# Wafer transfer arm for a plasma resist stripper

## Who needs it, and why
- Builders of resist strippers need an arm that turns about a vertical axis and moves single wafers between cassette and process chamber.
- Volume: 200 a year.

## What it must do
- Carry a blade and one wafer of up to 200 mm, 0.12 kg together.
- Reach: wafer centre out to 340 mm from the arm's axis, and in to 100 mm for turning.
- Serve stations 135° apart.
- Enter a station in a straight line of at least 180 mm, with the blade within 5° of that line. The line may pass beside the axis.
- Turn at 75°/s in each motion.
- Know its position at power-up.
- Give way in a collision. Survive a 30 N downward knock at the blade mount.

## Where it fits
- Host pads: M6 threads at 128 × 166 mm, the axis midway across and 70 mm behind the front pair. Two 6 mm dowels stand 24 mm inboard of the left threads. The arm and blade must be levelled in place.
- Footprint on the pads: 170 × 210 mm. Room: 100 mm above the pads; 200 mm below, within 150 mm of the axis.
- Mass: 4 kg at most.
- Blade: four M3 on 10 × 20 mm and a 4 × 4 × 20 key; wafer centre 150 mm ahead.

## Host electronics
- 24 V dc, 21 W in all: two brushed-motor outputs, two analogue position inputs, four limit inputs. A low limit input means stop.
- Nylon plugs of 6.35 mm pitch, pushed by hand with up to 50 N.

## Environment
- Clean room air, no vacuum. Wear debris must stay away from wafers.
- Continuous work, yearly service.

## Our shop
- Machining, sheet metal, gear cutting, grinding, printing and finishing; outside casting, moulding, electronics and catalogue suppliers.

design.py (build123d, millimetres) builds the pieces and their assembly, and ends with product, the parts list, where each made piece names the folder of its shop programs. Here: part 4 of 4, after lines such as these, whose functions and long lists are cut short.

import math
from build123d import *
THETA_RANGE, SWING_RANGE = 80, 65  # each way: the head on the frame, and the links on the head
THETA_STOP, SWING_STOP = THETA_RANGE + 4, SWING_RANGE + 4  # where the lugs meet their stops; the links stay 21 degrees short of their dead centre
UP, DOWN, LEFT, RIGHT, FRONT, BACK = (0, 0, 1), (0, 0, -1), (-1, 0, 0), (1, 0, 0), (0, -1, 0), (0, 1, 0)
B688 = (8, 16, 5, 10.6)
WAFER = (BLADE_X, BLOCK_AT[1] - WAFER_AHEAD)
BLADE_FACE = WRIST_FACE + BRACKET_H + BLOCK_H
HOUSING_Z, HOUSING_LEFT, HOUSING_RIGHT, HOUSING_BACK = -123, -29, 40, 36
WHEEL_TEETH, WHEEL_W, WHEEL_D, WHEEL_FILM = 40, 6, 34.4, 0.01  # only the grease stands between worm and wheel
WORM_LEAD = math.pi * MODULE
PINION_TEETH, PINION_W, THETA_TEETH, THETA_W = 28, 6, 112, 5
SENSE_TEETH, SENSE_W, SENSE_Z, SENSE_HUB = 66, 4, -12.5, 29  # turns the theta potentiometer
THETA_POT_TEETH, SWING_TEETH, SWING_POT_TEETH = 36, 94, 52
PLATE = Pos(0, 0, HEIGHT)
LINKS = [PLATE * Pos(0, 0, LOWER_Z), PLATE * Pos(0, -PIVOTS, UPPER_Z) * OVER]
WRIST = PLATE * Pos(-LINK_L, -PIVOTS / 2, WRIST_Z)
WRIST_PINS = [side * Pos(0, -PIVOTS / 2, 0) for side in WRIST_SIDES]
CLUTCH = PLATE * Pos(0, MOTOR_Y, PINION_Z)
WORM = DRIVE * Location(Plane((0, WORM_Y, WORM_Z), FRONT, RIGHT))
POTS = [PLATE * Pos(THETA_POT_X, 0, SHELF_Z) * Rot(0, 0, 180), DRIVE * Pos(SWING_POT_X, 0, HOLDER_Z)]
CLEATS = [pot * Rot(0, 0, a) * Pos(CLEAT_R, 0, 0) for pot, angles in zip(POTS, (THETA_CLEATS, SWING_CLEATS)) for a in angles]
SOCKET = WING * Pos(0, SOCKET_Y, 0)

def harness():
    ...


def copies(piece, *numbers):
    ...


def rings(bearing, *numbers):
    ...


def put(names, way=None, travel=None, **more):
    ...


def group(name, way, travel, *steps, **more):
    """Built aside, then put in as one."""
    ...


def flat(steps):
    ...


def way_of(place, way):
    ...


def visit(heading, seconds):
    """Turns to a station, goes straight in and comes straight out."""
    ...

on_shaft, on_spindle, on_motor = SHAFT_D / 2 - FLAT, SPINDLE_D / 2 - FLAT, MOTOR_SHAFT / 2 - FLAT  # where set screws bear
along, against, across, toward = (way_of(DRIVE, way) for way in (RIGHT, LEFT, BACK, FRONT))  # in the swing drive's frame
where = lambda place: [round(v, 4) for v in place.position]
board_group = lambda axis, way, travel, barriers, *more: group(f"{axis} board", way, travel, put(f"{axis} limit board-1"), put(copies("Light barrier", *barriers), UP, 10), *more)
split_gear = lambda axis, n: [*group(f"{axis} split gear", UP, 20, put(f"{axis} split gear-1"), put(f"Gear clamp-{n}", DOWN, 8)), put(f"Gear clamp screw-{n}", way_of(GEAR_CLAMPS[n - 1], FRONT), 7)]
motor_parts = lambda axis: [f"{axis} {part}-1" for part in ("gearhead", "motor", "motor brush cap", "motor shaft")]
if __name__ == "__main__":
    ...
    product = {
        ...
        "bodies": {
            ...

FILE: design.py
            "shaft": [
                "Swing shaft-1", "Foot bearing inner ring-1", *copies("Link bearing inner ring", 1, 2), "Swing gear-1", "Swing gear set screw-1", "Index pin-1", "Swing lug-1", "Swing lug set screw-1", "Swing flag-1", "Swing flag screw-1",
                "Wheel hub-1", "Wheel hub set screw-1", *copies("Swing friction washer", 1, 2), "Swing pressure plate-1", *copies("Swing disc spring", 1, 2, 3), "Wheel nut-1",
                "Worm wheel-1",  # clamped by the disc springs; in a collision the shaft slips in it
            ],
            "lower link": [
                "Link-1", "Link cap-1", *copies("Cap screw", 1, 2), "Link set screw-1",
                "Wrist pin-1", *copies("Hub screw", 1, 2, 3), "Wrist shim-1", *copies("Wrist bearing inner ring", 1, 2),
            ],
            "upper link": [
                "Link-2", "Link cap-2", *copies("Cap screw", 3, 4), "Link set screw-2", "Guide shaft-1", *copies("Link bearing inner ring", 3, 4),
                "Wrist pin-2", *copies("Hub screw", 4, 5, 6), "Wrist shim-2", *copies("Wrist bearing inner ring", 3, 4),
            ],
            "wrist": [
                "Wrist body-1", *copies("Wrist cover", 1, 2), *copies("Cover screw", *range(1, 9)), *copies("Wrist bearing outer ring", 1, 2, 3, 4), "Lower bracket-1", "Upper bracket-1",
                *copies("Bracket screw", *range(1, 7)), *copies("Wrist dowel", 1, 2), "Blade block-1", *copies("Block screw", 1, 2), *copies("Block dowel", 1, 2), "Blade rest-1", *copies("Rest screw", 1, 2), "Jack screw-1",
            ],
            "pinion": ["Pinion-1"],
            "clutch": ["Theta motor shaft-1", "Clutch hub-1", "Clutch set screw-1", *copies("Theta friction washer", 1, 2), "Theta pressure plate-1", *copies("Theta disc spring", 1, 2, 3), "Clutch nut-1"],
            "worm": ["Swing motor shaft-1", "Coupling-1", *copies("Coupling set screw", 1, 2), "Worm-1", "Near worm bearing inner ring-1", "Worm bearing inner ring-1"],
            "theta potentiometer": ["Potentiometer shaft-1", "Theta split gear-1", "Gear clamp-1", "Gear clamp screw-1"],
            "swing potentiometer": ["Three-turn potentiometer shaft-1", "Swing split gear-1", "Gear clamp-2", "Gear clamp screw-2"],
        },
        "joins": [
            *[[pin, "Rear plate-1", "press"] for pin in copies("Rear plate dowel", 1, 2, 3, 4)],
            *[[pin, "Worm housing-1", "press"] for pin in copies("Housing dowel", 1, 2)],
            *[[pin, "Pedestal-1", "press"] for pin in copies("Head dowel", 1, 2)],
            *[[pin, "Wrist body-1", "press"] for pin in copies("Wrist dowel", 1, 2)],
            ["Flag pin-1", "Lug collar-2", "press"],
            *[[pin, "Pedestal base-1", "press"] for pin in [*copies("Pedestal dowel", 1, 2), "Key pin-1"]],
            *[[pin, "Upper bracket-1", "press"] for pin in copies("Block dowel", 1, 2)],
            ["Index pin-1", "Swing gear-1", "press"],
            ["Upper spindle bearing inner ring-1", "Spindle-1", "press"],
            ["Spindle seal-1", "Spindle-1", "press"],
            ["Lower spindle bearing outer ring-1", "Deck-1", "press"],
            ["Foot bearing outer ring-1", "Worm housing-1", "press"],
            *[[f"Link bearing outer ring-{n}", seat, "press"] for n, seat in enumerate(["Pedestal-1", "Head-1"], 1)],
            *[[ring, "Head-1", "glue"] for ring in copies("Link bearing outer ring", 3, 4)],
            *[[f"Wrist bearing outer ring-{n}", seat, "press"] for n, seat in enumerate(["Wrist body-1", "Lower bracket-1", "Wrist body-1", "Upper bracket-1"], 1)],
            ["Pedestal base-1", "Spindle-1", "clamp"],
            *[[f"Gear clamp-{n}", f"{axis} split gear-1", "clamp"] for n, axis in enumerate(["Theta", "Swing"], 1)],
            ["Theta split gear-1", "Potentiometer shaft-1", "clamp"],
            ["Swing split gear-1", "Three-turn potentiometer shaft-1", "clamp"],
            *[[f"Light barrier-{n}", f"{axis} limit board-1", "solder"] for n, axis in enumerate(["Theta", "Theta", "Swing", "Swing"], 1)],
            ["Swing board socket-1", "Swing limit board-1", "solder"],
            ["Swing board plug-1", "Swing board socket-1", "press"],
            ["Swing limit plug-1", "Connector bracket-1", "snap"],
            ["Theta gear circlip-1", "Spindle-1", "snap"],
            *[[f"Motor tie-{n}", f"{axis} motor-1", "tie"] for n, axis in enumerate(["Theta", "Swing"], 1)],
            *[[f"Post tie-{n}", f"Post-{n}", "tie"] for n in (1, 2)],
            ["Rear tie-1", "Rear plate-1", "tie"],
            ["Board tie-1", "Swing limit board-1", "tie"],
            ["Tray tie-1", "Lead tray-1", "tie"],
        ],
        "joints": [
            {"name": "theta", "type": "hinge", "on": "frame", "moves": "head", "at": where(PLATE), "axis": UP, "range": [-THETA_RANGE, THETA_RANGE]},
            # Swing, its stops and its limits are measured from the head. Its motor stands on the frame, so the shaft turns by theta and swing together
            {"name": "swing", "type": "hinge", "on": "head", "moves": "lower link", "at": where(LINKS[0]), "axis": UP, "range": [-SWING_RANGE, SWING_RANGE]},
            {"name": "shaft", "type": "hinge", "on": "frame", "moves": "shaft", "at": where(PLATE * Pos(0, 0, HOUSING_Z + B688[2] / 2)), "axis": UP},
            {"name": "guide", "type": "hinge", "on": "head", "moves": "upper link", "at": where(LINKS[1]), "axis": UP},
            {"name": "wrist", "type": "hinge", "on": "lower link", "moves": "wrist", "at": where(WRIST_PINS[0]), "axis": UP},
            # The gearhead carries the clutch hub, and the pinion slips on that hub; here the pinion is named first
            {"name": "pinion", "type": "hinge", "on": "frame", "moves": "pinion", "at": where(CLUTCH), "axis": UP},
            {"name": "clutch", "type": "hinge", "on": "pinion", "moves": "clutch", "at": where(CLUTCH), "axis": UP, "holds_by": ["Theta friction washer-2", "Pinion-1"]},
            {"name": "worm", "type": "hinge", "on": "frame", "moves": "worm", "at": where(WORM), "axis": along},
            {"name": "theta potentiometer", "type": "hinge", "on": "frame", "moves": "theta potentiometer", "at": where(POTS[0]), "axis": UP},
            {"name": "swing potentiometer", "type": "hinge", "on": "frame", "moves": "swing potentiometer", "at": where(POTS[1]), "axis": UP},
        ],
        "stops": [
            *[{"joint": "theta", "at": side * THETA_STOP, "between": ["Lug collar-1", f"Stop screw-{n}"]} for n, side in enumerate((-1, 1), 1)],
            *[{"joint": "swing", "at": side * SWING_STOP, "between": ["Swing lug-1", "Pedestal-1"]} for side in (-1, 1)],
        ],
        "loops": [
            {"between": ["upper link", "wrist"], "at": where(WRIST_PINS[1]), "axis": UP},
            {"between": ["shaft", "lower link"], "at": where(LINKS[0] * Pos(0, -on_shaft, 0)), "axis": BACK},  # the link's set screw and cap, which make the two turn as one
        ],
        "couples": [
            {"follows": "pinion", "drive": "theta", "ratio": -THETA_TEETH / PINION_TEETH, "between": ["Pinion-1", "Theta gear-1"]},
            {"follows": "worm", "drive": "shaft", "ratio": WHEEL_TEETH, "between": ["Worm-1", "Worm wheel-1"]},
            {"follows": "theta potentiometer", "drive": "theta", "ratio": -SENSE_TEETH / THETA_POT_TEETH, "between": ["Theta split gear-1", "Theta feedback gear-1"]},
            {"follows": "swing potentiometer", "drive": "shaft", "ratio": -SWING_TEETH / SWING_POT_TEETH, "between": ["Swing split gear-1", "Swing gear-1"]},
        ],
        # 0.35 N m x 4, and 0.06 N m x 40 x 0.26 for the worm on old grease (0.42 on fresh synthetic worm gear grease); speeding up 0.03 kg m2 in a quarter of a second takes 0.16 N m
        "drives": [
            {"joint": "theta", "by": ["Theta gearhead-1", "Theta motor shaft-1"], "rated": 1, "peak": 1.5, "speed": 75, "brake": False},
            {"joint": "swing", "by": ["Swing gearhead-1", "Swing motor shaft-1"], "rated": 0.6, "peak": 0.8, "speed": 75, "brake": False, "with": "theta"},
        ],
        "tools": [{"on": "Blade block-1", "at": where(WRIST * Pos(*WAFER, BLADE_FACE)), "payload_kg": 0.12}],  # the wafer's centre; the blade is ordered with the host
        # The gears run open under the plate: the host's panels and door interlock guard them.
        # Rails, all from the host's servo board through the six plugs; the host's stop button cuts the 24 V, and a blown fuse stops both motors.
        #   24 V, 1 A fused for each motor: reversing bridge that limits the current to 0.3 A for theta and 0.55 A for swing, orange and blue pair (AWG 24), two-way plug
        #   10 V reference, 1 mA for each potentiometer: wiper to the servo's position input, which takes theta from the shaft's angle to get swing, grey three-core cable
        #   5 V, 35 mA for each limit board, four twisted wires (AWG 28): each light barrier feeds its LIMIT wire from the 5 V only while it is lit, into 47k to 0 V at the servo's input.
        #     Over 2.5 V is clear. A dark barrier, a dead lamp, a pulled plug, any broken wire or a short to 0 V reads low and blocks that direction; a swing barrier blocks the opposite direction of theta too
        #     Ways 1 to 4 of both limit plugs: green LIMIT2 (the + end), red 5 V, black 0 V, white LIMIT1 (the - end)
        #     The swing limit lead rolls at every turn of the head: it is high-flex robot wire, AWG 28 of 65 strands of 0.04 in high-strength copper alloy (650 MPa), crimped at both ends
        "cables": harness(),
        "order": flat([
            put("Mounting plate-1"),
            put(copies("Levelling screw", 1, 2, 3, 4), UP, 20),
            put("Spindle wave washer-1", DOWN, 15),
            group(
                "spindle", DOWN, 40,
                put("Spindle-1"),
                put("Spindle seal-1", UP, 15),
                put(rings("Upper spindle bearing", 1), UP, 35),
                put("Theta feedback gear-1", DOWN, 85),
                put("Feedback gear set screw-1", RIGHT, 10),
                put("Collar spacer-1", DOWN, 75),
                put("Lug collar-1", DOWN, 75),
                put("Collar set screw-1", BACK, 10),
                put("Collar spacer-2", DOWN, 65),
                group("flag collar", DOWN, 65, put("Lug collar-2"), put("Flag pin-1", DOWN, 10)),
                put("Collar set screw-2", BACK, 10),
            ),
            group(
                "shelf", DOWN, 90,
                put("Shelf-1"),
                put(copies("Post", 1, 2), UP, 10),
                put(copies("Shelf screw", 1, 2), DOWN, 15),
                put(copies("Stop screw", 1, 2), LEFT, 25),
                put(copies("Stop nut", 1, 2), LEFT, 10),
                put(["Potentiometer-1", "Potentiometer shaft-1"], DOWN, 25),
                put("Potentiometer cleat-1", way_of(CLEATS[0], RIGHT), 5),
                put("Potentiometer cleat-2", way_of(CLEATS[1], RIGHT), 5),
                put(copies("Cleat screw", 1, 2), DOWN, 10),
                split_gear("Theta", 1),
                board_group("Theta", DOWN, 20, (1, 2)),
                put(copies("Theta board screw", 1, 2), DOWN, 15),
            ),
            put(copies("Post screw", 1, 2, 3, 4), UP, 25),
            group(
                "theta gear", DOWN, 40,
                put("Theta gear-1"),
                put("Lead tray-1", UP, 15),
                board_group("Swing", UP, 15, (3, 4), put("Swing board socket-1", DOWN, 10), put("Swing board plug-1", way_of(SOCKET, FRONT), 8)),
                put(copies("Swing board screw", 1, 2, 3), UP, 12),
            ),
            put("Theta gear circlip-1", DOWN, 15),
            put("Theta gear set screw-1", LEFT, 15),
            group("rear plate", DOWN, 15, put("Rear plate-1"), put(copies("Rear plate dowel", 1, 2), UP, 10), put(copies("Rear plate dowel", 3, 4), DOWN, 10)),
            put(copies("Rear plate screw", 1, 2), UP, 25),
            put(copies("Tray screw", 1, 2), across, 15),
            group(
                "drives", DOWN, 160,
                put("Worm housing-1"),
                put(copies("Housing dowel", 1, 2), UP, 10),
                put(rings("Foot bearing", 1), DOWN, 10),
                put(rings("Worm bearing", 1), against, 55),
                group(
                    "swing shaft", UP, 55,
                    put("Wheel hub-1"),
                    *[put(part, UP, 30) for part in ("Swing friction washer-1", "Worm wheel-1", "Swing friction washer-2", "Swing pressure plate-1", *copies("Swing disc spring", 1, 2, 3), "Wheel nut-1")],
                    put("Swing shaft-1", UP, 60),
                    put("Wheel hub set screw-1", BACK, 12),
                ),
                group("worm", against, 55, put("Worm-1"), put(rings("Near worm bearing", 1), against, 25), lead=WORM_LEAD, at=where(WORM)),
                put("Worm shim-1", against, 25),
                put("Worm spring-1", across, 12),
                put("Service cover-1", across, 10),
                put(copies("Service cover screw", 1, 2), across, 10),
                put("Coupling housing-1", against, 20),
                put(copies("Coupling housing screw", 1, 2, 3, 4), against, 45),
                put("Coupling-1", against, 35),
                put("Coupling set screw-1", toward, 10),
                put(motor_parts("Swing"), against, 25),
                put(copies("Gearhead screw", 5, 6, 7, 8), against, 12),
                put("Coupling set screw-2", toward, 10),
                put("Bracket stay-1", toward, 10),
                put(copies("Stay screw", 1, 2), toward, 35),
                put("Connector bracket-1", toward, 25),
                put(copies("Connector bracket screw", 1, 2), toward, 10),
                put("Swing limit plug-1", toward, 15),
                group("deck", UP, 155, put("Deck-1"), put(rings("Lower spindle bearing", 1), UP, 10)),
                put(copies("Housing screw", 1, 2, 3, 4), UP, 20),
                group("theta motor", DOWN, 40, put(motor_parts("Theta")), put("Clutch hub-1", UP, 15), put("Clutch set screw-1", FRONT, 8)),
                put(copies("Gearhead screw", 1, 2, 3, 4), DOWN, 12),
            ),
            put(copies("Rear plate screw", 3, 4), DOWN, 25),
            put("Swing flag-1", RIGHT, 15),
            put("Swing flag screw-1", RIGHT, 15),
            *[put(part, UP, 30) for part in ("Theta friction washer-1", "Pinion-1", "Theta friction washer-2", "Theta pressure plate-1", *copies("Theta disc spring", 1, 2, 3), "Clutch nut-1")],
            put("Front plate-1", FRONT, 10),
            put(copies("Front plate screw", 1, 2, 3), UP, 25),
            put(copies("Deck screw", 1, 2), FRONT, 20),
            group("swing gear", DOWN, 20, put("Swing gear-1"), put("Index pin-1", DOWN, 10)),
            put("Swing gear set screw-1", FRONT, 8),
            put(copies("Guard standoff", 1, 2) + copies("Holder standoff", 1, 2), DOWN, 10),
            put("Gear guard-1", DOWN, 15),
            put(copies("Guard screw", 1, 2), DOWN, 12),

            group(
                "swing potentiometer", DOWN, 30,
                put("Potentiometer holder-1"),
                put(["Three-turn potentiometer-1", "Three-turn potentiometer shaft-1"], DOWN, 25),
                *[put(f"Potentiometer cleat-{n}", way_of(CLEATS[n - 1], RIGHT), 5) for n in (3, 4, 5)],
                put(copies("Cleat screw", 3, 4, 5), DOWN, 10),
                split_gear("Swing", 2),
            ),
            put(copies("Holder screw", 1, 2), DOWN, 12),
            group("pedestal base", UP, 50, put("Pedestal base-1"), put("Key pin-1", BACK, 20), put(copies("Pedestal dowel", 1, 2), UP, 10)),
            put("Base clamp screw-1", BACK, 40),
            put("Swing lug-1", UP, 35),
            put("Swing lug set screw-1", LEFT, 10),
            group("pedestal", UP, 40, put("Pedestal-1"), put(copies("Head dowel", 1, 2), UP, 10), put(rings("Link bearing", 1), UP, 10)),
            put(copies("Pedestal screw", 1, 2, 3, 4), UP, 25),
            group(
                "head", UP, 25,
                put("Head-1"),
                put(rings("Link bearing", 2), DOWN, 15),
                put(rings("Link bearing", 4), path=[[0, 0, -5], [0, -30, 0]]),
                put(rings("Link bearing", 3), path=[[0, 0, 5], [0, -30, 0]]),
            ),
            put(copies("Head screw", 1, 2, 3), UP, 30),
            group(
                "arm", FRONT, 75,
                put("Wrist body-1"),
                put(copies("Wrist dowel", 1, 2), UP, 25),
                put(rings("Wrist bearing", 1), UP, 10),
                put(rings("Wrist bearing", 3), DOWN, 10),
                *[
                    step
                    for n, way in ((1, DOWN), (2, UP))
                    for step in (
                        put(f"Wrist pin-{n}", way, 15),
                        put(f"Wrist cover-{n}", way, 15),
                        put(copies("Cover screw", *range(4 * n - 3, 4 * n + 1)), way, 10),
                        put(f"Link-{n}", way, 15),
                        put(copies("Hub screw", *range(3 * n - 2, 3 * n + 1)), way, 12),
                        put(f"Wrist shim-{n}", way, 5),
                    )
                ],
                *[
                    step
                    for n, side, way, back in ((1, "Lower", DOWN, UP), (2, "Upper", UP, DOWN))
                    for step in (
                        group(f"{side.lower()} bracket", way, 15, put(f"{side} bracket-1"), put(rings("Wrist bearing", 2 * n), back, 10), *[put(copies("Block dowel", 1, 2), UP, 10)] * (side == "Upper")),
                        put(copies("Bracket screw", *range(3 * n - 2, 3 * n + 1)), way, 20),
                    )
                ],
            ),
            put("Guide shaft-1", UP, 25),
            put("Link cap-1", BACK, 20),
            put(copies("Cap screw", 1, 2), BACK, 30),
            put("Link set screw-1", FRONT, 15),
            put("Link cap-2", FRONT, 20),
            put(copies("Cap screw", 3, 4), FRONT, 30),
            put("Link set screw-2", BACK, 15),
            put("Blade block-1", UP, 10),
            put(copies("Block screw", 1, 2), UP, 15),
            put("Blade rest-1", LEFT, 30),
            put(copies("Rest screw", 1, 2), LEFT, 15),
            put("Jack screw-1", UP, 15),
            put(["Theta potentiometer plug-1", "Theta limit plug-1", "Motor plug-1"], FRONT, 30),
            put(["Swing potentiometer plug-1", "Motor plug-2"], LEFT, 40),
            *[put(part, FRONT, 15) for part in ("Cable clip-1", "Clip washer-1", "Clip screw-1")],
            put([*copies("Cable tie", 1, 2, 3), *copies("Lead tie", 1, 2), *copies("Motor tie", 1, 2), *copies("Post tie", 1, 2), "Rear tie-1", "Board tie-1", "Tray tie-1"], in_place="tied"),
            put(["Tag-1", *copies("Lead tag", 1, 2)], in_place="wound"),
        ]),
        "show": [*visit(-15, 0.5), {"move": {"theta": 30, "swing": -50}, "seconds": 0.8}, *visit(70, 0.9), {"move": {"theta": 0, "swing": 0}, "seconds": 0.9}],
        "carries": [{"on": ["Blade block-1"], "newtons": 1.2}],
        "spec": {
            "grams": 3000,
            "volts": 24,
            "watts": 21,
            "loads": [{"joint": "theta", "newton_metres": 2.7}, {"joint": "swing", "newton_metres": 2}, {"on": "Blade block-1", "newtons": 30, "way": DOWN}],  # the clutches' slip, and a knock
        },
    }
